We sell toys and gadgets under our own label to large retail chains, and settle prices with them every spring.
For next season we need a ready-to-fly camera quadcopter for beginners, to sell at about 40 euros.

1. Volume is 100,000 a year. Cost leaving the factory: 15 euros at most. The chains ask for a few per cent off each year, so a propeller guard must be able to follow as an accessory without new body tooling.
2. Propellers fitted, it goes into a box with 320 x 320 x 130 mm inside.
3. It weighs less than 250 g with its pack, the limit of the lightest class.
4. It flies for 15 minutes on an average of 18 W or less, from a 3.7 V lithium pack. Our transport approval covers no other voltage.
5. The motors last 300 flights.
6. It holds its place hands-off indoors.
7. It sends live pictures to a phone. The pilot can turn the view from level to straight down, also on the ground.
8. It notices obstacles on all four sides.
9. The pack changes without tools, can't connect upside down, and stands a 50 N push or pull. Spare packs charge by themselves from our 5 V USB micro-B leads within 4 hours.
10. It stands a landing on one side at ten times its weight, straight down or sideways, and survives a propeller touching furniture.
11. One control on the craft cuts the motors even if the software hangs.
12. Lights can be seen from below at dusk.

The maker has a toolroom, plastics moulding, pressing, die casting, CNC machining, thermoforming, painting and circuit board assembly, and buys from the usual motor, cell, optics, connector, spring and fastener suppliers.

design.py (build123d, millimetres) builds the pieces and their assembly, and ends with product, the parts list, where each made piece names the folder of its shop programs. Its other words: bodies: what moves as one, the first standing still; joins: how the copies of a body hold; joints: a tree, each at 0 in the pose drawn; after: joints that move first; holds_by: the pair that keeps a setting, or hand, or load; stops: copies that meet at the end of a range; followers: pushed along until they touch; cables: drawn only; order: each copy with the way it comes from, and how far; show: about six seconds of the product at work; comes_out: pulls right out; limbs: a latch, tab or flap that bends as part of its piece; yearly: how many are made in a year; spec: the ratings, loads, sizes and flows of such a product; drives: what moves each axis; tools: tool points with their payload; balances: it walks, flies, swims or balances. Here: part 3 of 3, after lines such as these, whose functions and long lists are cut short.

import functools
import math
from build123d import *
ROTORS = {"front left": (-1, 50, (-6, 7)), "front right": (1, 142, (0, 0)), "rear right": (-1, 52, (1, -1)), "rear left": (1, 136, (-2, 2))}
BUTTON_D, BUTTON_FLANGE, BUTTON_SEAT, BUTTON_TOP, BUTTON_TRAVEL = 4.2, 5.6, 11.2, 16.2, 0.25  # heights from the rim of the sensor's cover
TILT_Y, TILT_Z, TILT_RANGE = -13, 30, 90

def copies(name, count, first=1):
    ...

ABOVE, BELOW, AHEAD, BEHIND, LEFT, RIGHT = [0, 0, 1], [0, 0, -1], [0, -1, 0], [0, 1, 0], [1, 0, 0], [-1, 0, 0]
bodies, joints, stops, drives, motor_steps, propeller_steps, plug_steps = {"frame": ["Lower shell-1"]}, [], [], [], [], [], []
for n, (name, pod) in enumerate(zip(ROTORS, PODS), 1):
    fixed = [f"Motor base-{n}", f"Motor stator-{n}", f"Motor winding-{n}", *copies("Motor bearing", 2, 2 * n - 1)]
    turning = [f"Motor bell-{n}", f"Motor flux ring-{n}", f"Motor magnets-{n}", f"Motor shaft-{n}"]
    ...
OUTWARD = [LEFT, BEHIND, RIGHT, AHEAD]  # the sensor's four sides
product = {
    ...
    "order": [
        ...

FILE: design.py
        {"group": "sensor", "steps": [
            {"put": ["Sensor cover-1"]},
            *[{"put": [hood], "path": [[-1.3 * v for v in way], [0, 0, -12]]} for hood, way in zip(copies("Emitter hood", 4), OUTWARD)],
            {"put": ["Power button-1"], "from": BELOW, "travel": 15},
            {"put": ["@sensor board"], "from": BELOW, "travel": 15},
            {"put": ["Sensor floor-1"], "from": BELOW, "travel": 10},
            {"put": ["Sensor base-1"], "from": BELOW, "travel": 10},
            {"put": copies("Sensor screw", 2), "from": BELOW, "travel": 25}]},
        {"group": "top", "steps": [
            {"put": ["Upper shell-1"]},
            {"put": ["@sensor"], "from": ABOVE, "travel": 15},
            {"put": copies("Plinth screw", 2), "from": BELOW, "travel": 25}]},
        {"put": ["Five-way plug-1"], "from": AHEAD, "travel": 4},  # on the sensor's lead, which hangs down through both chimneys; the top is held over the board meanwhile
        {"put": ["@top"], "from": ABOVE, "travel": 40},
        {"put": [*copies("Shell screw", 4), *copies("Arm screw", 8)], "from": BELOW, "travel": 30},
        {"put": copies("Skid", 2), "from": BELOW, "travel": 15},
        {"put": copies("Skid screw", 4), "from": BELOW, "travel": 15},
        *propeller_steps,
        {"group": "battery board", "steps": [{"put": ["Battery board-1"]}, {"put": ["Battery socket-1"], "from": AHEAD, "travel": 10}]},
        {"group": "battery", "steps": [
            {"put": ["Battery tray-1"]},
            {"put": ["@battery board"], "from": ABOVE, "travel": 15},
            {"put": ["Cell-1"], "from": ABOVE, "travel": 15},
            {"put": ["Battery lid-1"], "from": ABOVE, "travel": 10}]},
        {"put": ["@battery"], "from": BEHIND, "travel": 70},
    ],
    "show": [
        {"move": {"power button": BUTTON_TRAVEL}, "seconds": 0.3},
        {"move": {"power button": 0}, "light": True, "seconds": 0.3},
        *[{"move": {**{f"{name} rotor": 360 * turns for name in ROTORS}, "camera tilt": tilt}, "seconds": seconds, "steady": True}
          for turns, tilt, seconds in ((2, 0, 1), (7, TILT_RANGE, 1.6), (10, TILT_RANGE, 1), (15, 0, 1.6))],
    ],
    "spec": {"grams": 150, "volts": 3.7, "watts": 18, "run_hours": 0.25},
}
